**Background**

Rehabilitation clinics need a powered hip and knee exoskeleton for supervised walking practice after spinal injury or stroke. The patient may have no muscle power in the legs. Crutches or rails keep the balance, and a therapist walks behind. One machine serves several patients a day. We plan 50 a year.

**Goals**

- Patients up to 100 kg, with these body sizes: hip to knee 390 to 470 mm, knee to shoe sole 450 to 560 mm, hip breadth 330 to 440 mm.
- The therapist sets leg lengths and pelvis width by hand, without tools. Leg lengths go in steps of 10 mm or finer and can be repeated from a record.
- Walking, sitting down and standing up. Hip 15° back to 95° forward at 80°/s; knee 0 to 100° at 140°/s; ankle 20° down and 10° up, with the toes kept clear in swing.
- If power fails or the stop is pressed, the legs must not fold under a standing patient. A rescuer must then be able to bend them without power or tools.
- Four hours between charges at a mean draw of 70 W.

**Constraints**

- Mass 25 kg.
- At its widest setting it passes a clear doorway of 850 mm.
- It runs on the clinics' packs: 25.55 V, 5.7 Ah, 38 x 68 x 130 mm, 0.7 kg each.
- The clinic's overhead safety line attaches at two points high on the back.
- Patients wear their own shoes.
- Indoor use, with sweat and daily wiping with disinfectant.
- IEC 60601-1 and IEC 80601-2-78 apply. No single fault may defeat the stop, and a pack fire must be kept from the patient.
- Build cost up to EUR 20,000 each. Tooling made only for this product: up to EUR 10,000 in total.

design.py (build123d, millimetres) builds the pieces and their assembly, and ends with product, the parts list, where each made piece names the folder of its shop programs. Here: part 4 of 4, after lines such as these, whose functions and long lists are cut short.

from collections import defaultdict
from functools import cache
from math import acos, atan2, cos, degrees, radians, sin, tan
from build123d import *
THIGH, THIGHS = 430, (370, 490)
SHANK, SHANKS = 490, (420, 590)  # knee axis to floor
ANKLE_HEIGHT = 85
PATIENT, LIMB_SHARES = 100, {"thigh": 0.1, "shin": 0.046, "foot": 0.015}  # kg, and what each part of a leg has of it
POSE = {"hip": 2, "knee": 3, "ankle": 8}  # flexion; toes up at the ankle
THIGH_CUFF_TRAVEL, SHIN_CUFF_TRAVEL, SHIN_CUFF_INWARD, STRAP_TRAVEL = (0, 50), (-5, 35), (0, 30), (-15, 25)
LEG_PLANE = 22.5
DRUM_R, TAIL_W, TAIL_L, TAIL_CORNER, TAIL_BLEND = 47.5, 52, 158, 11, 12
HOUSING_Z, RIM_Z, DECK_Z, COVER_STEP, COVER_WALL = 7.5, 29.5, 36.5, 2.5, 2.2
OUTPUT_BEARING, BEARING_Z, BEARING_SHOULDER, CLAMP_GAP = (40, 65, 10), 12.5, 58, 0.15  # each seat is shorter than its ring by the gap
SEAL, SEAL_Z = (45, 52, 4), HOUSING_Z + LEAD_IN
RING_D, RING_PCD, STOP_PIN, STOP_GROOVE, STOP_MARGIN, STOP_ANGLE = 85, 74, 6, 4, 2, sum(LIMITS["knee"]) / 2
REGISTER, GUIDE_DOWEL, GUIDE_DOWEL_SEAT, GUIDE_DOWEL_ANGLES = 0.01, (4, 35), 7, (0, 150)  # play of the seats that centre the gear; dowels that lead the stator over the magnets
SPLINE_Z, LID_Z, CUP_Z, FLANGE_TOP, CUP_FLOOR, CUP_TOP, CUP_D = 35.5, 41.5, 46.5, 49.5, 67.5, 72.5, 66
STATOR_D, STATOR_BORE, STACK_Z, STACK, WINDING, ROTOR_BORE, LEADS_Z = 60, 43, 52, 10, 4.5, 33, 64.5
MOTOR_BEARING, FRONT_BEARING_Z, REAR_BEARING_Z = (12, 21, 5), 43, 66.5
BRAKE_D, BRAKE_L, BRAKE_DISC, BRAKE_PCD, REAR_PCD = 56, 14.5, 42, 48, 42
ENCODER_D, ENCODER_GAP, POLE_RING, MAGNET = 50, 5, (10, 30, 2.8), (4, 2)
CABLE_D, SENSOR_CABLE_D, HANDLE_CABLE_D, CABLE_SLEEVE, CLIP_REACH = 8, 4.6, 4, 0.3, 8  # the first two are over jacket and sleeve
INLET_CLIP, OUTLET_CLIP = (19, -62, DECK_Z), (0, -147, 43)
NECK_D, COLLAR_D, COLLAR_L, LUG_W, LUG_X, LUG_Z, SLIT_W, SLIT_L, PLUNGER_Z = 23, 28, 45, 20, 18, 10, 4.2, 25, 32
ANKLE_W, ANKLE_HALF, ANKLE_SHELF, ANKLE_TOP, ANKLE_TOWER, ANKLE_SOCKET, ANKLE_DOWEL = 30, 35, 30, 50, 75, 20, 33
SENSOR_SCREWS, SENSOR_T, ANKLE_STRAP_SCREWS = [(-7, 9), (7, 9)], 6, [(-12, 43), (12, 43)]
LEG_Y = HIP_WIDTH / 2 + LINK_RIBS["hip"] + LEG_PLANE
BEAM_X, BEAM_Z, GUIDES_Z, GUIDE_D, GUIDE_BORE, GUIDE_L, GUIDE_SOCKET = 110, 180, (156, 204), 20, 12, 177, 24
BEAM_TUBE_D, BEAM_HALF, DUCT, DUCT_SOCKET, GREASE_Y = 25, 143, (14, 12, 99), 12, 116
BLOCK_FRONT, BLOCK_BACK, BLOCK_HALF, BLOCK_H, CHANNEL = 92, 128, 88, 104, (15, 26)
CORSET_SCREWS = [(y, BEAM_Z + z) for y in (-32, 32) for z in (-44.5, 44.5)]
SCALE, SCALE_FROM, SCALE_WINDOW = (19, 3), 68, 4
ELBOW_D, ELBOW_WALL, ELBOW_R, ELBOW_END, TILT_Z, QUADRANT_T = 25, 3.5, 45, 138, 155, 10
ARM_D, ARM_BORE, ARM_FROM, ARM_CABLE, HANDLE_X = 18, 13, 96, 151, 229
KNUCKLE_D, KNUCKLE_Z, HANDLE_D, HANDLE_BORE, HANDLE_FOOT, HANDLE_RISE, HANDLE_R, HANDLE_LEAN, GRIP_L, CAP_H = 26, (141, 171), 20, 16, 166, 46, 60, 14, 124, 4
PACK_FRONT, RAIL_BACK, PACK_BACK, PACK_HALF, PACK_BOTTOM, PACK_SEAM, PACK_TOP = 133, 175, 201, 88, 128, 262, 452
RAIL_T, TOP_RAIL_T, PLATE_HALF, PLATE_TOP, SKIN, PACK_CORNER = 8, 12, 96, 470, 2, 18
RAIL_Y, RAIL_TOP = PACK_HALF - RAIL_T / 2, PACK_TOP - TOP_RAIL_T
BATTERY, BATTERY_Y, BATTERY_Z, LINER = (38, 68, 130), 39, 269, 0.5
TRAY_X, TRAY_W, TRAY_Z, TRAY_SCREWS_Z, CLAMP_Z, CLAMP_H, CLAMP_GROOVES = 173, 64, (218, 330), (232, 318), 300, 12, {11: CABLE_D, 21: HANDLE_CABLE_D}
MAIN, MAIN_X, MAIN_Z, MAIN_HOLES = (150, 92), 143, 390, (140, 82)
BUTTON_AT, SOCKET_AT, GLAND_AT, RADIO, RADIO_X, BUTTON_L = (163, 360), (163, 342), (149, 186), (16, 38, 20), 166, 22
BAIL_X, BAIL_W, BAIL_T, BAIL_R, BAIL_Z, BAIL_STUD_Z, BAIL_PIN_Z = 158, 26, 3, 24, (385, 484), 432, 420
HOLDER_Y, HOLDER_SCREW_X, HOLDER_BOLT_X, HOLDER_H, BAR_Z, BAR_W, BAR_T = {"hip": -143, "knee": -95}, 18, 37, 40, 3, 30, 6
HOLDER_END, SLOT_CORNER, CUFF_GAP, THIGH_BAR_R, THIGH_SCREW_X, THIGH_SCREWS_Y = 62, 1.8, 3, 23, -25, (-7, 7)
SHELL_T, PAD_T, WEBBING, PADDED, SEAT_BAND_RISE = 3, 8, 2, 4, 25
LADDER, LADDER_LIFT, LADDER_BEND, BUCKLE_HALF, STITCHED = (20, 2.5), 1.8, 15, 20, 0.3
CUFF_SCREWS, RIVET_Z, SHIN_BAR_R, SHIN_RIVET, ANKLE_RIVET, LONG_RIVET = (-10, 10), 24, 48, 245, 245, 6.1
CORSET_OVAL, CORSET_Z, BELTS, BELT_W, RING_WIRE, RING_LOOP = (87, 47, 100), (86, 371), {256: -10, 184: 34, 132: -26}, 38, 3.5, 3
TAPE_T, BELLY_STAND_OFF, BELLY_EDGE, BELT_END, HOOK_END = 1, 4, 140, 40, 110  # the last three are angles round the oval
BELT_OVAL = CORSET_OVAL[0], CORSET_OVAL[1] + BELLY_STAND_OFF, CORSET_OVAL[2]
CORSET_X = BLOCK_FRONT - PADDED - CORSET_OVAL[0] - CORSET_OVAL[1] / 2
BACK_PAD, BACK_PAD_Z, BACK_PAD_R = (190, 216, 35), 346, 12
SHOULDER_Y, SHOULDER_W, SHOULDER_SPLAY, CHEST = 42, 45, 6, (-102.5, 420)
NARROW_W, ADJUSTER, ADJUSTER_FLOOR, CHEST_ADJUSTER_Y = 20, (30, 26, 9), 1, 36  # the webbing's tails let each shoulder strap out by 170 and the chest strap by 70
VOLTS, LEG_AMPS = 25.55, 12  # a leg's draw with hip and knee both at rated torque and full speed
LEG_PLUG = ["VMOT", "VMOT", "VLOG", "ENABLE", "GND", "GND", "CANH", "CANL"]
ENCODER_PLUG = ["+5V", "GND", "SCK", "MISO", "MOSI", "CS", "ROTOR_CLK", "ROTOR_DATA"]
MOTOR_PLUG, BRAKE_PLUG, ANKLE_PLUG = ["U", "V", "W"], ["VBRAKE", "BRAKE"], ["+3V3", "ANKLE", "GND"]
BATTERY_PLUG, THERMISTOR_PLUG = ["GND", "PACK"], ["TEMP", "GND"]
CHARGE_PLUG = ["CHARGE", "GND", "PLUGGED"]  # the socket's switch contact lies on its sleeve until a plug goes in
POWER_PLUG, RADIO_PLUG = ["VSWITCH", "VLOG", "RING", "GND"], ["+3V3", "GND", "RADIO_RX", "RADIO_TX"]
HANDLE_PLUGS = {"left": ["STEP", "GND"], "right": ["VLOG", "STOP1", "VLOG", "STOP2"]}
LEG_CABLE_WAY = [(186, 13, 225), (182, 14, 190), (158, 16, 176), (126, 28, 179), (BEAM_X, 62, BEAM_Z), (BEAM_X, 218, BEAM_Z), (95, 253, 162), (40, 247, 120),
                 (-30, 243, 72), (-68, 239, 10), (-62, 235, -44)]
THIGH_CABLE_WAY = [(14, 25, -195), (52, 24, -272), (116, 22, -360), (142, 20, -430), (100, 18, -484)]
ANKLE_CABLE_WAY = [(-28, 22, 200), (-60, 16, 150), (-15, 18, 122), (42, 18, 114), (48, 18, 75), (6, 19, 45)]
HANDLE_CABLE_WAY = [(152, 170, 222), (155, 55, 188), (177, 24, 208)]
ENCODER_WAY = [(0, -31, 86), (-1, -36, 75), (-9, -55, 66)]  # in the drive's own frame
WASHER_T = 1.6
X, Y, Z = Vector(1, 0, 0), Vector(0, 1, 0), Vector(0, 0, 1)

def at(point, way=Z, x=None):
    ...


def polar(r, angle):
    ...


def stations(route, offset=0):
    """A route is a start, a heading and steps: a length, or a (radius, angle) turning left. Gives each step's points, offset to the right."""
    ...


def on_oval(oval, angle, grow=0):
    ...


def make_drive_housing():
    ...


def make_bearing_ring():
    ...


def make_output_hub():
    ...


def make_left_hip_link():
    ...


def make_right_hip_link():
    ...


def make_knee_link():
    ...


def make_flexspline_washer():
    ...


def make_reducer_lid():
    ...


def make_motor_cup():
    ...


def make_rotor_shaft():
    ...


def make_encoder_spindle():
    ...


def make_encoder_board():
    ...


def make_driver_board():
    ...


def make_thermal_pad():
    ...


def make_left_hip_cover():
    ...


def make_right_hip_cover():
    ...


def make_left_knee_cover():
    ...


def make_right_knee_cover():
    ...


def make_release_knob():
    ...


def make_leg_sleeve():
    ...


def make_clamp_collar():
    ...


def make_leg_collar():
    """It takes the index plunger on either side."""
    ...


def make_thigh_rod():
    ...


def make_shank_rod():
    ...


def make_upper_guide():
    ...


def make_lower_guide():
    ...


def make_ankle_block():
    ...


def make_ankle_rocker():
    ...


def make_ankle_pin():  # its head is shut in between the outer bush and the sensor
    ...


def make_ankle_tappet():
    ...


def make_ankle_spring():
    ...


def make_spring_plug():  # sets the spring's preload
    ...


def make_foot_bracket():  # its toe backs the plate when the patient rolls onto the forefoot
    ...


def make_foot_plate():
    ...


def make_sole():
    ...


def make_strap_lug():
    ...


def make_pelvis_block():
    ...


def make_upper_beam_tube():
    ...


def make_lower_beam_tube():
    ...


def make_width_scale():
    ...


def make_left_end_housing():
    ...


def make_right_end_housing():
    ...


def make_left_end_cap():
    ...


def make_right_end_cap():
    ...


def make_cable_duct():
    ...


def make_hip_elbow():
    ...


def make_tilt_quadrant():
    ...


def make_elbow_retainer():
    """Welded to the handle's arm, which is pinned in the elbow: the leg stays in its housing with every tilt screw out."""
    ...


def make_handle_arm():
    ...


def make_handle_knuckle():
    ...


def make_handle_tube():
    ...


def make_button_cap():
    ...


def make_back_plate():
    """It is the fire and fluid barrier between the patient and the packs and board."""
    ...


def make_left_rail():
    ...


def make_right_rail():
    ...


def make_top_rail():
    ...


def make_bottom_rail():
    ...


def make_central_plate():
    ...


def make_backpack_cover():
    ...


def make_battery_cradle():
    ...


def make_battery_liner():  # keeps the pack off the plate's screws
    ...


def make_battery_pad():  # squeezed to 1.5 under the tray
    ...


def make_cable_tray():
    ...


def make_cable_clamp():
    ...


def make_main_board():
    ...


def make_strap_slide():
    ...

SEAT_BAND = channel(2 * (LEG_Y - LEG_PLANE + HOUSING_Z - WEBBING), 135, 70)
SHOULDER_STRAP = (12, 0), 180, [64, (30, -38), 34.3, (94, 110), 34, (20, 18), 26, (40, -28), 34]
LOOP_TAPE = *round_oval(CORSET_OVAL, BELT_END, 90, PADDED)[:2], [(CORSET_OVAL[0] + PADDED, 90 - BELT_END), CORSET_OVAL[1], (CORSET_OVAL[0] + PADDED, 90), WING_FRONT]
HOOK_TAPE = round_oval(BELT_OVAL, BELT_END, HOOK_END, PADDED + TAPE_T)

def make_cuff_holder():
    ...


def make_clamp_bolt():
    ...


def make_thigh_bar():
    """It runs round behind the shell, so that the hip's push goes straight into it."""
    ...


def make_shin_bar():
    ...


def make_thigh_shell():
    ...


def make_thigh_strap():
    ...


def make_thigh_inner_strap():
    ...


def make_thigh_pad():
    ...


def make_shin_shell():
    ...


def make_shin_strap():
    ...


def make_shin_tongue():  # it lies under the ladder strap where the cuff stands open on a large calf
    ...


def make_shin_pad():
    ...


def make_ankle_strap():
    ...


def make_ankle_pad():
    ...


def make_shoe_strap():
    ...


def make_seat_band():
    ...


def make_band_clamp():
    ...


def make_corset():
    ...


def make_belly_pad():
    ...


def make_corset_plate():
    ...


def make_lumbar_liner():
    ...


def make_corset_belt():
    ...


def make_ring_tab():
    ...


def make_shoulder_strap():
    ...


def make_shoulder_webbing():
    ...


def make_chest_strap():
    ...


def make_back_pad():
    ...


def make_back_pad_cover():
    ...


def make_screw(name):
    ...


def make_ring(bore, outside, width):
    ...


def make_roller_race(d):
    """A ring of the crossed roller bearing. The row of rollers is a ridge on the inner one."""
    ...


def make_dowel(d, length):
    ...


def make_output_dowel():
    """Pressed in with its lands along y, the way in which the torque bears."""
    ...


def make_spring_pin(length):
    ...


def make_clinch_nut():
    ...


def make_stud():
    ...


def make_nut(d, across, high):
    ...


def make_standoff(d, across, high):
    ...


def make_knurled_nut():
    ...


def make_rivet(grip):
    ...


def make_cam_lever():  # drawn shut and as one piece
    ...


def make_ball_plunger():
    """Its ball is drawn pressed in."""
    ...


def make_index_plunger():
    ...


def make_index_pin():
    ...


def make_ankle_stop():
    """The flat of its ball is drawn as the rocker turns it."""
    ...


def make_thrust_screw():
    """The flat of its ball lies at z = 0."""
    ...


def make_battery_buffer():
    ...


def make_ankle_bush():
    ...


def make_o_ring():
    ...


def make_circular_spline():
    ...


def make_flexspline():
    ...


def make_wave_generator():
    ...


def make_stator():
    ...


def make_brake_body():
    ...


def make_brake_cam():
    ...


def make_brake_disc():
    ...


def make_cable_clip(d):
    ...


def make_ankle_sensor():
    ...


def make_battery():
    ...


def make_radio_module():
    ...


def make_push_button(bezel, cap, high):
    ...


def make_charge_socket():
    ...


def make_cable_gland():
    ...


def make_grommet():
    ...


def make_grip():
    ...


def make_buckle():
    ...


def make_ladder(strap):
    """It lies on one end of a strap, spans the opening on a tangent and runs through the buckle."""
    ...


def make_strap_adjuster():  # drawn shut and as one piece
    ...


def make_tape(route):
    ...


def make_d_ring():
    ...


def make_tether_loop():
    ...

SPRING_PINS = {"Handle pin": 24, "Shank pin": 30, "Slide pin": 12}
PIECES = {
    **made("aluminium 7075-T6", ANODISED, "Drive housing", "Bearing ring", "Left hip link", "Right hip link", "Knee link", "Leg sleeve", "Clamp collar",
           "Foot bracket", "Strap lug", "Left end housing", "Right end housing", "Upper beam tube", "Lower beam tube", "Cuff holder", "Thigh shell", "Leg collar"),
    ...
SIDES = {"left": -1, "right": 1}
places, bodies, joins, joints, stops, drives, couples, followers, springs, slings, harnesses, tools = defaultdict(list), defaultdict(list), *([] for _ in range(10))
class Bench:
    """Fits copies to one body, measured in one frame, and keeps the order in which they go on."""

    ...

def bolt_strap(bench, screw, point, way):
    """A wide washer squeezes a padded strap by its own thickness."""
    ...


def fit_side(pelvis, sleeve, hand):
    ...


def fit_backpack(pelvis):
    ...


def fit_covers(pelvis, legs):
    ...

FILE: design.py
def fit_vest(pelvis, pack):
    slide = pelvis.on(body="strap slide")
    bail = slide.put("Strap slide", at((BAIL_X, 0, BAIL_Z[1]), -X, Y))
    for side, rail in zip((-1, 1), pack["rails"]):
        pin = pelvis.screw("Slide pin", [(BAIL_X, side * (PACK_HALF + BAIL_T), BAIL_PIN_Z)], Y * side, join=("press", rail))
        stud = pelvis.screw("Slide stud", [(BAIL_X, side * (PACK_HALF - RAIL_T + 25), BAIL_STUD_Z)], Y * side)
        pelvis.put("Cam lever", at((BAIL_X, side * (PACK_HALF + BAIL_T), BAIL_STUD_Z), Y * side, -Z), Y * side)
    pelvis.joint("strap height", "slide", slide, (BAIL_X, 0, BAIL_STUD_Z), Z, STRAP_TRAVEL, [(bail, stud), (bail, pin)], holds_by=[rail, bail])

    cushion = pelvis.aside(at((BLOCK_BACK, 0, BACK_PAD_Z), -X, -Y))
    foam = cushion.put("Back pad", join=("glue", pack["plate"]))
    cushion.put("Back pad cover", join=("glue", foam))  # a sewn slip cover
    pelvis.take("back pad", cushion, -X)

    vest = pelvis.aside(Pos(X=CORSET_X))
    corset = vest.put("Corset", Pos(Z=sum(CORSET_Z) / 2))
    for z in BELTS:
        for flip in (0, 180):
            vest.put("Loop tape", Pos(Z=z) * Rot(X=flip), join=("sew", corset), in_place="wound")
    belly = vest.on(Pos(X=-BELLY_STAND_OFF / 2))
    pad = belly.put("Belly pad", Pos(Z=sum(CORSET_Z) / 2), -X)
    front = on_oval(BELT_OVAL, 180, PADDED + 2 * TAPE_T + WEBBING).X
    for z, y in BELTS.items():
        belt = belly.put("Corset belt", Pos(Z=z), join=("sew", pad), in_place="wound")
        for flip in (0, 180):
            belly.put("Hook tape", Pos(Z=z) * Rot(X=flip), join=("sew", belt), in_place="wound")
        ring, bar = belly.on(body=f"ring of {belt}"), Vector(front - 1 - RING_LOOP, y, z)
        ring.put("D-ring", Pos(bar) * Rot(Z=215 if y < 0 else 165) * Rot(X=90), -X)
        belly.put("Ring tab", at((front - 1, y, z), Z, Y), join=("sew", belt), in_place="threaded")
        belly.joint(ring.body, "ball", ring, bar, Z, slack=True)  # it hangs loose in the tab's loop
    pelvis.take("corset", vest, -X)
    inside = BLOCK_FRONT - PADDED
    plate = pelvis.put("Corset plate", at((inside, 0, BEAM_Z), -X, -Y), Z, 260)
    pelvis.screw("Button screw M5x16", [(inside - SKIN, y, z) for y, z in CORSET_SCREWS], -X)
    # The liner sits on hook tape and is changed to set the pelvis depth
    pelvis.put("Lumbar liner", at((inside - SKIN, 0, BEAM_Z + 15), -X, -Y), join=("glue", plate), path=[[10 * c for c in pelvis.way(-X)], [300 * c for c in pelvis.way(Z)]])
    straps, (upper, lower) = [], list(stations(SHOULDER_STRAP, PADDED - STITCHED))[4]
    for side in (-1, 1):
        anchor = Vector(BAIL_X, side * SHOULDER_Y, BAIL_Z[1] + BAIL_T)
        shoulder = slide.on(Pos(anchor) * Rot(Z=-side * SHOULDER_SPLAY) * Rot(X=90))
        straps.append(shoulder.put("Shoulder strap", way=Y))
        bolt_strap(slide, "Button screw M5x12", anchor, Z)
        slide.screw("Strap nut", [anchor - Z * BAIL_T], -Z, 10)
        adjuster = shoulder.put("Strap adjuster", at((upper + lower) / 2, Z.cross(upper - lower), upper - lower), -X, 15, ("sew", straps[-1]))
        webbing = shoulder.put("Shoulder webbing", join=("sew", corset), in_place="threaded")
        joins.append([adjuster, webbing, "clamp"])
        slings.append([webbing, slide.body, pelvis.body])
    adjuster = slide.put("Strap adjuster", at((CHEST[0] + ADJUSTER_FLOOR, CHEST_ADJUSTER_Y, CHEST[1]), -X, Y), -Y, 30, ("sew", straps[1]))
    chest = slide.put("Chest strap", at((CHEST[0] - WEBBING, 0, CHEST[1])), join=("sew", straps[0]), in_place="threaded")
    joins.append([adjuster, chest, "clamp"])


def fit_seat_band(legs):
    thigh, height = legs["left"]["thigh"], HOLDER_Y["knee"]
    seat_band = thigh.put("Seat band", Pos(0, LEG_Y, height) * Rot(Y=-SEAT_BAND_RISE) * at((SEAT_BAND[0][1] - TAIL_W / 2, 0, 0), Z, Y), X, 140)
    slings.append([seat_band, *(leg["thigh"].body for leg in legs.values())])
    for hand, side in SIDES.items():
        end = legs[hand]["thigh"].on(at((0, -side * (LEG_PLANE - HOUSING_Z + WEBBING), height), Y * -side, X))
        end.put("Band clamp", travel=20)
        end.screw("Button screw M5x12", [(s * HOLDER_SCREW_X, 0, SKIN) for s in (-1, 1)], travel=20)


# ---------------------------------------------------------------- Wiring
# Rails. VBAT: both packs, 25.55 V, each behind a 15 A blade fuse, a current and voltage monitor and a switch that joins it only at like voltage; each thermistor has its input.
# VMOT: VBAT through two 30 A relays in series, with a 15 A blade fuse for each leg;
# the drivers hold a leg's draw to 12 A, and to 20 A for three seconds. Diodes across the relays return braking current to the packs.
# VLOG: from either pack through a 1 A fuse and a diode, then the power switch. +5V and +3V3: made on the boards.
# CHARGE: 29.4 V and 4 A from the socket, through a 6.3 A fuse, a switch and a diode to each pack. A plug in the socket holds the drives off.
# Each contact of the stop button drops one relay and ENABLE: the brakes fall in (158 N m at the hip, 132 at the knee).
# Each motor (8 A, 21 A peak), encoder pair, brake (0.3 A to open, then held at half voltage, fused 1 A) and ankle sensor is plugged into the driver board of its drive.
# The leg cable brings VMOT, VLOG, ENABLE and CAN from the main board to the hip's driver, and the thigh cable takes them on to the knee's.
# Each leg's CAN bus has 120 ohms at both ends: on the main board, and on the knee's driver, whose jumper is bridged.

COLOURS = ["red", "black", "yellow", "green", "blue", "white", "orange", "violet"]
LEG_CORES = [*[("0.75 mm2", "red", LEG_AMPS / 2)] * 2, ("0.22 mm2", "orange", 0.2), ("0.22 mm2", "white", 0.01),
             *[("0.75 mm2", "black", LEG_AMPS / 2)] * 2, ("0.22 mm2", "yellow", 0.05), ("0.22 mm2", "green", 0.05)]
# Thin-wall cores of 1.63 and 1.01 lay up to 5.2 with the pairs twisted; fleece and a PUR jacket make that 7.4, and the sleeve 8.
LEG_CABLE = "4x0.75 + 2x2x0.22 twisted-pair robot cable, PTFE cores, PUR jacket"
CONTACT_AMPS = 6.5  # Micro-Fit contacts for 0.75 mm2, four of the eight loaded
STRIPPED, JACKET_OVER = 6, 26  # to the jacket's end from a clip, and from the tray's clamp
LENGTHS = {"motor": 53, "encoder": 88, "brake": 90, "board to tray": 42, "tray to hip": 753, "inlet -1": 22, "inlet 1": 29, "outlet": 20,
           "hip to knee": 490, "ankle plug -1": 32, "ankle plug 1": 18, "knee to ankle": 352, "in the handle": 270, "handle to pack": 203, "gland to tray": 108, "along the tray": 75,
           "handle plug": 76, "left battery": 80, "right battery": 70, "left thermistor": 48, "right thermistor": 68, "power switch": 40, "charge socket": 35, "radio": 36}


def leg_net(net, hand):
    """A net's name on the main board, which has some once for each side."""
    return f"{net}_{hand[0].upper()}" if net in ("PACK", "TEMP", "VMOT", "CANH", "CANL") else net


def socket(board, ref, **more):
    return {"board": board, "ref": ref, **more}


def leg_socket(board, ref, **more):
    return socket(board, ref, amps=CONTACT_AMPS, **more)


def lead(bench, copy, point, out, by="lead", **more):
    return {"on": copy, "by": by, "at": bench.point(point), "out": bench.way(out), **{word: bench.way(v) if word == "row" else v for word, v in more.items()}}


def hold(bench, copy, point, along):
    return {"by": copy, "at": bench.point(point), "along": bench.way(along)}


def pigtail(name, after, unit, plug, length, points, nets, size, amps, cover="twisted"):
    colours = iter(c for c in COLOURS if c != "black" or "GND" not in nets)
    harnesses.append({"name": name.capitalize(), "after": after, "ends": {"unit": unit, "plug": plug}, "runs": [{"via": ["unit", length, *points, "plug"], **({"cover": cover} if cover else {})}],
                      "wires": [[net, f"unit.{k}", f"plug.{k}", f"{size} {'black' if net == 'GND' else next(colours)}", amps] for k, net in enumerate(nets, 1)]})


def wire_drive(drive):
    bench, name, driver, last = (drive[word] for word in ("bench", "name", "driver", "last"))
    pigtail(f"{name} motor", last, lead(bench, drive["stator"], (0, 1.8 - STATOR_D / 2, LEADS_Z), -Y, row=X, pitch=2.6), socket(driver, "J3"),
            LENGTHS["motor"], [], MOTOR_PLUG, "AWG18 silicone", 8, None)
    pigtail(f"{name} encoder", last, socket(drive["encoder"], "J1"), socket(driver, "J4"), LENGTHS["encoder"], [bench.point(p) for p in ENCODER_WAY], ENCODER_PLUG, "AWG28 PTFE", 0.05, None)
    out = Vector(polar(1, -115))
    pigtail(f"{name} brake", last, lead(bench, drive["brake"], out * BRAKE_D / 2 + Z * (CUP_TOP + 6), out, row=Z.cross(out), pitch=1.4), socket(driver, "J5"),
            LENGTHS["brake"], [bench.point(-15, -60, 62)], BRAKE_PLUG, "AWG26 PTFE", 0.3)


def cable_end(drive, inlet):
    """Where a jacketed cable ends in a drive: its clip, and the place just inside where the jacket stops."""
    bench, side = drive["bench"], drive["inlet"]
    d = SENSOR_CABLE_D if drive["joint"] == "knee" and not inlet else CABLE_D
    clip = Vector(side * INLET_CLIP[0], INLET_CLIP[1] + CLIP_REACH, INLET_CLIP[2]) if inlet else Vector(OUTLET_CLIP) - X * side * CLIP_REACH
    clip, inward = clip + Z * (d / 2 + 1), X * -side if inlet else Y
    return hold(bench, drive["clips"][not inlet], clip, inward), {"by": "strip", "body": bench.body, "at": bench.point(clip + inward * STRIPPED), "along": bench.way(inward)}


def sleeved(*via):
    return {"via": list(via), "cover": "sleeve"}


def leg_cable(start, end):
    return {"kind": LEG_CABLE, "d": CABLE_D - 2 * CABLE_SLEEVE, "from": start, "to": end,
            "cores": [[net, str(k), str(k), f"{colour} {size}", amps] for k, (net, (size, colour, amps)) in enumerate(zip(LEG_PLUG, LEG_CORES), 1)]}


def leg_cores(strip, plug):
    return [[net, f"{strip}.{k}", f"{plug}.{k}", f"{size} PTFE {colour}", amps] for k, (net, (size, colour, amps)) in enumerate(zip(LEG_PLUG, LEG_CORES), 1)]


def tray_groove(pelvis, clamp, y):
    return hold(pelvis, clamp, (TRAY_X + SKIN + CLAMP_GROOVES[abs(y)] / 2, y, CLAMP_Z), Z)

def wire_leg(pelvis, pack, leg, hand, clamp, last):
    side, hip, knee, ankle, handle = SIDES[hand], leg["hip"], leg["knee"], leg["ankle"], leg["handle"]
    number = list(SIDES).index(hand)

    def way(bench, points):
        return [bench.point(x, side * y, z) for x, y, z in points]

    (hip_in, hip_strip), (hip_out, out_strip), (knee_in, knee_strip), (knee_out, ankle_strip) = (cable_end(drive, inlet) for drive in (hip, knee) for inlet in (True, False))
    groove = tray_groove(pelvis, clamp, side * 11)
    head = {"by": "strip", "at": pelvis.point(TRAY_X + SKIN + CABLE_D / 2, side * 11, CLAMP_Z + JACKET_OVER), "along": pelvis.way(Z)}
    tails = [[net if leg_net(net, hand) == net else f"{net}>{leg_net(net, hand)}", *rest] for net, *rest in leg_cores("head", "main")]
    harnesses.append({"name": f"{hand.title()} leg", "after": last, "holds": {"tray": groove, "clip": hip_in},
                      "ends": {"main": leg_socket(pack["board"], f"J{3 + number}", keyed="sleeve marked L or R"), "head": head, "strip": hip_strip,
                               "hip": leg_socket(hip["driver"], "J1", fitted_in_place=True)},
                      "cables": [leg_cable("head", "strip")], "wires": tails + leg_cores("strip", "hip"),
                      "runs": [["main", LENGTHS["board to tray"], "head"],
                               sleeved("head", JACKET_OVER, "tray", LENGTHS["tray to hip"], *way(pelvis, LEG_CABLE_WAY), "clip", STRIPPED, "strip"),
                               ["strip", LENGTHS[f"inlet {hip['inlet']}"], "hip"]]})
    harnesses.append({"name": f"{hand.title()} thigh", "after": last, "holds": {"upper": hip_out, "lower": knee_in},
                      "ends": {"hip": leg_socket(hip["driver"], "J2"), "top": out_strip, "foot": knee_strip, "knee": leg_socket(knee["driver"], "J1")},
                      "cables": [leg_cable("top", "foot")], "wires": leg_cores("top", "hip") + leg_cores("foot", "knee"),
                      "runs": [["hip", LENGTHS["outlet"], "top"], sleeved("top", STRIPPED, "upper", LENGTHS["hip to knee"], *way(leg["thigh"], THIGH_CABLE_WAY), "lower", STRIPPED, "foot"),
                               ["foot", LENGTHS[f"inlet {knee['inlet']}"], "knee"]]})
    signals = list(enumerate(zip(ANKLE_PLUG, ("red", "white", "black")), 1))
    harnesses.append({"name": f"{hand.title()} ankle", "after": last, "holds": {"clip": knee_out},
                      "ends": {"knee": socket(knee["driver"], "J6"), "strip": ankle_strip, "sensor": lead(ankle["bench"], ankle["sensor"], (0, side * (ANKLE_W + SENSOR_T) / 2, 14), Z)},
                      "cables": [{"kind": "3x0.14 screened cable", "d": SENSOR_CABLE_D - 2 * CABLE_SLEEVE, "from": "strip", "to": "sensor", "cores": [[net, str(k), str(k), colour, 0.02] for k, (net, colour) in signals]}],
                      "wires": [[net, f"strip.{k}", f"knee.{k}", f"0.14 mm2 flex {colour}", 0.02] for k, (net, colour) in signals],
                      "runs": [["knee", LENGTHS[f"ankle plug {knee['inlet']}"], "strip"],
                               sleeved("strip", STRIPPED, "clip", LENGTHS["knee to ankle"], *way(ankle["bench"], ANKLE_CABLE_WAY), "sensor")]})
    harnesses.append({"name": f"{hand.title()} handle", "after": last,
                      "ends": {"button": lead(handle["top"], handle["button"], (0, 0, CAP_H - BUTTON_L), -Z), "main": socket(pack["board"], f"J{5 + number}", fitted_in_place=True)},
                      "holds": {"grommet": hold(handle["bench"], handle["grommet"], (ARM_CABLE, 0, TILT_Z + ARM_D / 2), Z), "tray": tray_groove(pelvis, clamp, side * 21),
                                "gland": hold(pelvis, pack["glands"][hand], (GLAND_AT[0], side * (PACK_HALF + 2.5), GLAND_AT[1]), Y),
                                "tape": {**hold(pelvis, "tape", (TRAY_X + SKIN + CLAMP_GROOVES[21] / 2, side * 21, CLAMP_Z - LENGTHS["along the tray"]), Z), "on": pack["tray"]}},
                      "cables": [{"kind": f"{len(HANDLE_PLUGS[hand])}x0.14 flex cable", "d": HANDLE_CABLE_D, "from": "button", "to": "main",
                                  "cores": [[net, str(k), str(k), COLOURS[k + 1], 0.04] for k, net in enumerate(HANDLE_PLUGS[hand], 1)]}],
                      "runs": [["button", LENGTHS["in the handle"], *way(handle["bench"], [(HANDLE_X, 0, HANDLE_FOOT + HANDLE_RISE), (HANDLE_X, 0, HANDLE_FOOT), (HANDLE_X - 20, 0, TILT_Z), (ARM_CABLE + 14, 0, TILT_Z - 4)]),
                                "grommet", LENGTHS["handle to pack"], *way(pelvis, HANDLE_CABLE_WAY[:1]), "gland", LENGTHS["gland to tray"], *way(pelvis, HANDLE_CABLE_WAY[1:]),
                                "tape", LENGTHS["along the tray"], "tray", LENGTHS["handle plug"], "main"]]})
    pigtail(f"{hand} battery", last, lead(pelvis, pack["packs"][hand], (PACK_FRONT + LINER + BATTERY[0], side * BATTERY_Y, BATTERY_Z + 57), X, row=Y, pitch=3),
            socket(pack["board"], f"J{1 + number}", keyed="sleeve marked L or R"), LENGTHS[f"{hand} battery"], [], [leg_net(net, hand) for net in BATTERY_PLUG], "AWG16 silicone", LEG_AMPS, None)
    pigtail(f"{hand} thermistor", last, lead(pelvis, pack["packs"][hand], (PACK_FRONT + LINER + BATTERY[0], side * (BATTERY_Y + 10), BATTERY_Z + 57), X, row=Y, pitch=1.25),
            socket(pack["board"], f"J{10 + number}", keyed="its lead reaches no other socket"), LENGTHS[f"{hand} thermistor"], [], [leg_net(net, hand) for net in THERMISTOR_PLUG], "AWG26 PTFE", 0.01)
    for drive in (hip, knee):
        wire_drive(drive)


def fit_wiring(pelvis, pack, legs):
    last, board = pelvis.steps[-1]["put"][-1], pack["board"]
    clamp = pelvis.put("Cable clamp", at((TRAY_X + SKIN, 0, CLAMP_Z), Z, -Y), X)
    pelvis.screw("Button screw M3x16", [(TRAY_X + SKIN + CLAMP_H, 0, CLAMP_Z)], X)
    for hand, leg in legs.items():
        wire_leg(pelvis, pack, leg, hand, clamp, last)
    pigtail("power switch", last, lead(pelvis, pack["button"], (BUTTON_AT[0], BUTTON_L - PACK_HALF, BUTTON_AT[1]), Y, row=Z, pitch=1.5), socket(board, "J7"),
            LENGTHS["power switch"], [], POWER_PLUG, "AWG26 PTFE", 0.6)
    pigtail("charge socket", last, lead(pelvis, pack["socket"], (SOCKET_AT[0], 13 - PACK_HALF, SOCKET_AT[1]), Y, "solder", row=Z, pitch=3), socket(board, "J8"),
            LENGTHS["charge socket"], [], CHARGE_PLUG, "AWG20 flex", 4)
    pigtail("radio", last, lead(pelvis, pack["radio"], (RADIO_X, RADIO[1] / 2, RAIL_TOP - 14), Y, row=Z, pitch=1.25), socket(board, "J9"), LENGTHS["radio"], [], RADIO_PLUG, "AWG28 PTFE", 0.05)


def assemble():
    hips = Pos(Z=ANKLE_HEIGHT) * Rot(Y=-POSE["ankle"]) * Pos(Z=SHANK - ANKLE_HEIGHT) * Rot(Y=POSE["knee"]) * Pos(Z=THIGH) * Rot(Y=-POSE["hip"])
    pelvis = Bench("pelvis", hips)
    block = pelvis.put("Pelvis block")
    lower, upper = [pelvis.put(piece, at((BEAM_X, 0, z), Y, -X), Y, 240, ("glue", block)) for piece, z in zip(("Lower beam tube", "Upper beam tube"), GUIDES_Z)]
    for side in (-1, 1):
        collar = pelvis.put("Clamp collar", at((BEAM_X, side * BEAM_HALF, GUIDES_Z[0]), Y * -side, -X), Y * side, join=("glue", lower))
        for bore, z, wall in zip((NECK_D, GUIDE_D), GUIDES_Z, (collar, upper)):  # set in threadlocker, clear of the guides, they close the grease holes
            pelvis.screw("Set screw M3x3", [(BEAM_X + bore / 2 + 3.3, side * GREASE_Y, z)], X, 10, ("glue", wall))
        pelvis.put("Width scale", at((BLOCK_BACK, side * SCALE_FROM, BEAM_Z), X, Y * side), X, join=("glue", block))
    pack = fit_backpack(pelvis)
    legs = {hand: fit_side(pelvis, lower, hand) for hand in SIDES}
    fit_wiring(pelvis, pack, legs)
    fit_covers(pelvis, legs)
    fit_seat_band(legs)
    fit_vest(pelvis, pack)
    return pelvis.steps


def stride(lead, trail):
    """Swing and heel strike of the leading leg."""
    poses = [((34, 58, -2), (-2, 2, -2)), ((27, 3, -12), (-12, 8, 2))]
    return [{"move": {f"{hand} {joint}": angle for hand, angles in zip((lead, trail), pose) for joint, angle in zip(POSE, angles)}, "seconds": 0.7} for pose in poses]


def both_legs(*angles):
    return {"move": {f"{hand} {joint}": angle for hand in SIDES for joint, angle in zip(POSE, angles)}, "seconds": 1.3}


def copies(piece, shape):
    return [place * shape for place in places[piece]]


def screws(piece):
    return copies(piece, make_screw(piece))


if __name__ == "__main__":
    order = assemble()
    assembly = Compound(children=[
        *copies("Drive housing", make_drive_housing()),  # Drive housing
        *copies("Bearing ring", make_bearing_ring()),  # Bearing ring
        *copies("Left hip link", make_left_hip_link()),  # Left hip link
        *copies("Right hip link", make_right_hip_link()),  # Right hip link
        *copies("Knee link", make_knee_link()),  # Knee link
        *copies("Leg sleeve", make_leg_sleeve()),  # Leg sleeve
        *copies("Clamp collar", make_clamp_collar()),  # Clamp collar
        *copies("Leg collar", make_leg_collar()),  # Leg collar
        *copies("Ankle block", make_ankle_block()),  # Ankle block
        *copies("Left end housing", make_left_end_housing()),  # Left end housing
        *copies("Right end housing", make_right_end_housing()),  # Right end housing
        *copies("Pelvis block", make_pelvis_block()),  # Pelvis block
        *copies("Upper beam tube", make_upper_beam_tube()),  # Upper beam tube
        *copies("Lower beam tube", make_lower_beam_tube()),  # Lower beam tube
        *copies("Cable duct", make_cable_duct()),  # Cable duct
        *copies("Button cap", make_button_cap()),  # Button cap
        *copies("Back plate", make_back_plate()),  # Back plate
        *copies("Left rail", make_left_rail()),  # Left rail
        *copies("Right rail", make_right_rail()),  # Right rail
        *copies("Top rail", make_top_rail()),  # Top rail
        *copies("Bottom rail", make_bottom_rail()),  # Bottom rail
        *copies("Cuff holder", make_cuff_holder()),  # Cuff holder
        *copies("Reducer lid", make_reducer_lid()),  # Reducer lid
        *copies("Motor cup", make_motor_cup()),  # Motor cup
        *copies("Width scale", make_width_scale()),  # Width scale
        *copies("Central plate", make_central_plate()),  # Central plate
        *copies("Cable tray", make_cable_tray()),  # Cable tray
        *copies("Strap slide", make_strap_slide()),  # Strap slide
        *copies("Thigh bar", make_thigh_bar()),  # Thigh bar
        *copies("Shin bar", make_shin_bar()),  # Shin bar
        *copies("Thigh shell", make_thigh_shell()),  # Thigh shell
        *copies("Shin shell", make_shin_shell()),  # Shin shell
        *copies("Corset plate", make_corset_plate()),  # Corset plate
        *copies("Band clamp", make_band_clamp()),  # Band clamp
        *copies("Output hub", make_output_hub()),  # Output hub
        *copies("Rotor shaft", make_rotor_shaft()),  # Rotor shaft
        *copies("Thigh rod", make_thigh_rod()),  # Thigh rod
        *copies("Shank rod", make_shank_rod()),  # Shank rod
        *copies("Upper guide", make_upper_guide()),  # Upper guide
        *copies("Lower guide", make_lower_guide()),  # Lower guide
        *copies("Ankle pin", make_ankle_pin()),  # Ankle pin
        *copies("Ankle rocker", make_ankle_rocker()),  # Ankle rocker
        *copies("Flexspline washer", make_flexspline_washer()),  # Flexspline washer
        *copies("Foot bracket", make_foot_bracket()),  # Foot bracket
        *copies("Clamp bolt", make_clamp_bolt()),  # Clamp bolt
        *copies("Hip elbow", make_hip_elbow()),  # Hip elbow
        *copies("Tilt quadrant", make_tilt_quadrant()),  # Tilt quadrant
        *copies("Elbow retainer", make_elbow_retainer()),  # Elbow retainer
        *copies("Handle arm", make_handle_arm()),  # Handle arm
        *copies("Handle knuckle", make_handle_knuckle()),  # Handle knuckle
        *copies("Handle tube", make_handle_tube()),  # Handle tube
        *copies("Foot plate", make_foot_plate()),  # Foot plate
        *copies("Strap lug", make_strap_lug()),  # Strap lug
        *copies("Encoder spindle", make_encoder_spindle()),  # Encoder spindle
        *copies("Ankle tappet", make_ankle_tappet()),  # Ankle tappet
        *copies("Ankle spring", make_ankle_spring()),  # Ankle spring
        *copies("Spring plug", make_spring_plug()),  # Spring plug
        *copies("Left hip cover", make_left_hip_cover()),  # Left hip cover
        *copies("Right hip cover", make_right_hip_cover()),  # Right hip cover
        *copies("Left knee cover", make_left_knee_cover()),  # Left knee cover
        *copies("Right knee cover", make_right_knee_cover()),  # Right knee cover
        *copies("Backpack cover", make_backpack_cover()),  # Backpack cover
        *copies("Left end cap", make_left_end_cap()),  # Left end cap
        *copies("Right end cap", make_right_end_cap()),  # Right end cap
        *copies("Cable clamp", make_cable_clamp()),  # Cable clamp
        *copies("Release knob", make_release_knob()),  # Release knob
        *copies("Main board", make_main_board()),  # Main board
        *copies("Driver board", make_driver_board()),  # Driver board
        *copies("Encoder board", make_encoder_board()),  # Encoder board
        *copies("Thermal pad", make_thermal_pad()),  # Thermal pad
        *copies("Sole", make_sole()),  # Sole
        *copies("Battery cradle", make_battery_cradle()),  # Battery cradle
        *copies("Battery liner", make_battery_liner()),  # Battery liner
        *copies("Battery pad", make_battery_pad()),  # Battery pad
        *copies("Back pad", make_back_pad()),  # Back pad
        *copies("Corset", make_corset()),  # Corset
        *copies("Belly pad", make_belly_pad()),  # Belly pad
        *copies("Lumbar liner", make_lumbar_liner()),  # Lumbar liner
        *copies("Back pad cover", make_back_pad_cover()),  # Back pad cover
        *copies("Shoulder strap", make_shoulder_strap()),  # Shoulder strap
        *copies("Thigh pad", make_thigh_pad()),  # Thigh pad
        *copies("Shin pad", make_shin_pad()),  # Shin pad
        *copies("Shin tongue", make_shin_tongue()),  # Shin tongue
        *copies("Ankle pad", make_ankle_pad()),  # Ankle pad
        *copies("Shoe strap", make_shoe_strap()),  # Shoe strap
        *copies("Corset belt", make_corset_belt()),  # Corset belt
        *copies("Ring tab", make_ring_tab()),  # Ring tab
        *copies("Shoulder webbing", make_shoulder_webbing()),  # Shoulder webbing
        *copies("Chest strap", make_chest_strap()),  # Chest strap
        *copies("Seat band", make_seat_band()),  # Seat band
        *copies("Thigh strap", make_thigh_strap()),  # Thigh strap
        *copies("Thigh inner strap", make_thigh_inner_strap()),  # Thigh inner strap
        *copies("Shin strap", make_shin_strap()),  # Shin strap
        *copies("Ankle strap", make_ankle_strap()),  # Ankle strap
        *copies("Hip circular spline", make_circular_spline()),  # Hip circular spline
        *copies("Hip flexspline", make_flexspline()),  # Hip flexspline
        *copies("Hip wave generator", make_wave_generator()),  # Hip wave generator
        *copies("Knee circular spline", make_circular_spline()),  # Knee circular spline
        *copies("Knee flexspline", make_flexspline()),  # Knee flexspline
        *copies("Knee wave generator", make_wave_generator()),  # Knee wave generator
        *copies("Motor stator", make_stator()),  # Motor stator
        *copies("Motor rotor", make_ring(ROTOR_BORE, STATOR_BORE - 1.2, STACK + 4)),  # Motor rotor
        *copies("Output bearing outer ring", make_roller_race(OUTPUT_BEARING[1])),  # Output bearing outer ring
        *copies("Output bearing inner ring", make_roller_race(OUTPUT_BEARING[0])),  # Output bearing inner ring
        *copies("Motor bearing outer ring", make_ring(15, *MOTOR_BEARING[1:])),  # Motor bearing outer ring
        *copies("Motor bearing inner ring", make_ring(MOTOR_BEARING[0], 14.9, MOTOR_BEARING[2])),  # Motor bearing inner ring
        *copies("Brake body", make_brake_body()),  # Brake body
        *copies("Brake disc", make_brake_disc()),  # Brake disc
        *copies("Brake cam", make_brake_cam()),  # Brake cam
        *copies("Lip seal", make_ring(*SEAL)),  # Lip seal
        *copies("O-ring", make_o_ring()),  # O-ring
        *copies("Pole ring", make_ring(*POLE_RING)),  # Pole ring
        *copies("Angle magnet", make_ring(0, *MAGNET)),  # Angle magnet
        *copies("Encoder spacer", make_ring(3.2, 5, ENCODER_GAP)),  # Encoder spacer
        *copies("Rotor nut", make_nut(10, 16, 5)),  # Rotor nut
        *copies("Lock nut", make_nut(8, 13, 6.8)),  # Lock nut
        *copies("Strap nut", make_nut(5, 8, 4.7)),  # Strap nut
        *copies("Knurled nut", make_knurled_nut()),  # Knurled nut
        *copies("Washer M6", make_ring(6.4, 12, WASHER_T)),  # Washer M6
        *copies("Washer M8", make_ring(8.4, 16, WASHER_T)),  # Washer M8
        *copies("Strap washer", make_ring(5.3, 15, 1)),  # Strap washer
        *copies("Clinch nut", make_clinch_nut()),  # Clinch nut
        *copies("Stop pin", make_dowel(STOP_PIN, 16)),  # Stop pin
        *copies("Output dowel", make_output_dowel()),  # Output dowel
        *copies("Guide dowel", make_dowel(*GUIDE_DOWEL)),  # Guide dowel
        *copies("Handle pin", make_spring_pin(SPRING_PINS["Handle pin"])),  # Handle pin
        *copies("Shank pin", make_spring_pin(SPRING_PINS["Shank pin"])),  # Shank pin
        *copies("Eversion pin", make_dowel(6, 40)),  # Eversion pin
        *copies("Slide pin", make_spring_pin(SPRING_PINS["Slide pin"])),  # Slide pin
        *copies("Slide stud", make_stud()),  # Slide stud
        *copies("Cuff stud", make_ring(0, 6, 20)),  # Cuff stud
        *copies("Cuff guide stud", make_ring(0, 6, 8)),  # Cuff guide stud
        *copies("Rivet", make_rivet(SHELL_T + WEBBING)),  # Rivet
        *copies("Long rivet", make_rivet(LONG_RIVET)),  # Long rivet
        *copies("Short rivet", make_rivet(WEBBING)),  # Short rivet
        *copies("Cuff spacer", make_ring(5.3, 12, CUFF_GAP)),  # Cuff spacer
        *copies("Cam lever", make_cam_lever()),  # Cam lever
        *copies("Ball plunger", make_ball_plunger()),  # Ball plunger
        *copies("Index plunger", make_index_plunger()),  # Index plunger
        *copies("Index pin", make_index_pin()),  # Index pin
        *copies("Ankle stop", make_ankle_stop()),  # Ankle stop
        *copies("Thrust screw", make_thrust_screw()),  # Thrust screw
        *copies("Battery buffer", make_battery_buffer()),  # Battery buffer
        *copies("Ankle bush", make_ankle_bush()),  # Ankle bush
        *copies("Ankle sensor", make_ankle_sensor()),  # Ankle sensor
        *copies("Leg cable clip", make_cable_clip(CABLE_D)),  # Leg cable clip
        *copies("Sensor cable clip", make_cable_clip(SENSOR_CABLE_D)),  # Sensor cable clip
        *copies("Battery", make_battery()),  # Battery
        *copies("Radio module", make_radio_module()),  # Radio module
        *copies("Stop button", make_push_button(24, 22, 7)),  # Stop button
        *copies("Control button", make_push_button(14, 9, 2)),  # Control button
        *copies("Power button", make_push_button(14, 9, 2)),  # Power button
        *copies("Charge socket", make_charge_socket()),  # Charge socket
        *copies("Cable gland", make_cable_gland()),  # Cable gland
        *copies("Grommet", make_grommet()),  # Grommet
        *copies("Board standoff", make_standoff(3, 5.5, MAIN_X - PACK_FRONT)),  # Board standoff
        *copies("Tray standoff", make_standoff(4, 7, TRAY_X - PACK_FRONT)),  # Tray standoff
        *copies("Grip", make_grip()),  # Grip
        *copies("Buckle", make_buckle()),  # Buckle
        *copies("Thigh ladder", make_ladder("thigh")),  # Thigh ladder
        *copies("Shin ladder", make_ladder("shin")),  # Shin ladder
        *copies("Ankle ladder", make_ladder("ankle")),  # Ankle ladder
        *copies("Shoe ladder", make_ladder("shoe")),  # Shoe ladder
        *copies("Strap adjuster", make_strap_adjuster()),  # Strap adjuster
        *copies("Hook tape", make_tape(HOOK_TAPE)),  # Hook tape
        *copies("Loop tape", make_tape(LOOP_TAPE)),  # Loop tape
        *copies("D-ring", make_d_ring()),  # D-ring
        *copies("Tether loop", make_tether_loop()),  # Tether loop
        *screws("Cap screw M3x20"),  # Cap screw M3x20
        *screws("Cap screw M3x16"),  # Cap screw M3x16
        *screws("Cap screw M4x12"),  # Cap screw M4x12
        *screws("Cap screw M5x16"),  # Cap screw M5x16
        *screws("Cap screw M5x40"),  # Cap screw M5x40
        *screws("Cap screw M6x25"),  # Cap screw M6x25
        *screws("Cap screw M8x25"),  # Cap screw M8x25
        *screws("Button screw M3x6"),  # Button screw M3x6
        *screws("Button screw M3x8"),  # Button screw M3x8
        *screws("Button screw M3x12"),  # Button screw M3x12
        *screws("Button screw M3x16"),  # Button screw M3x16
        *screws("Button screw M4x8"),  # Button screw M4x8
        *screws("Button screw M5x8"),  # Button screw M5x8
        *screws("Button screw M5x10"),  # Button screw M5x10
        *screws("Button screw M5x12"),  # Button screw M5x12
        *screws("Button screw M5x16"),  # Button screw M5x16
        *screws("Button screw M6x10"),  # Button screw M6x10
        *screws("Button screw M6x35"),  # Button screw M6x35
        *screws("Button screw M6x40"),  # Button screw M6x40
        *screws("Countersunk screw M3x16"),  # Countersunk screw M3x16
        *screws("Countersunk screw M4x12"),  # Countersunk screw M4x12
        *screws("Countersunk screw M5x14"),  # Countersunk screw M5x14
        *screws("Set screw M3x3"),  # Set screw M3x3
    ])
    product = {
        "name": "Lower limb rehabilitation exoskeleton",
        "yearly": 50,
        "pieces": PIECES,
        "bodies": dict(bodies),
        "joins": joins,
        "joints": joints,
        "stops": stops,
        "couples": couples,
        "followers": followers,
        "springs": springs,
        "slings": slings,
        "drives": drives,
        "harnesses": harnesses,
        "balances": True,  # it walks; the patient keeps the balance with crutches or rails
        "carries": [{"on": ["Foot plate-1", "Foot plate-2"], "newtons": 10 * PATIENT}],
        "tools": tools,  # the patient's swinging leg, carried at the cuffs and the foot plate
        "tolerances": {"together": [["Output hub", link] for link in ("Left hip link", "Right hip link", "Knee link")]},  # the output dowels' holes
        "order": order,
        "show": [*stride("left", "right"), *stride("right", "left"), {**both_legs(0, 0, 0), "seconds": 0.7}, both_legs(70, 72, 4), both_legs(0, 0, 0)],
        "spec": {"grams": 25000, "volts": VOLTS, "watts": 70, "run_hours": 4},
    }
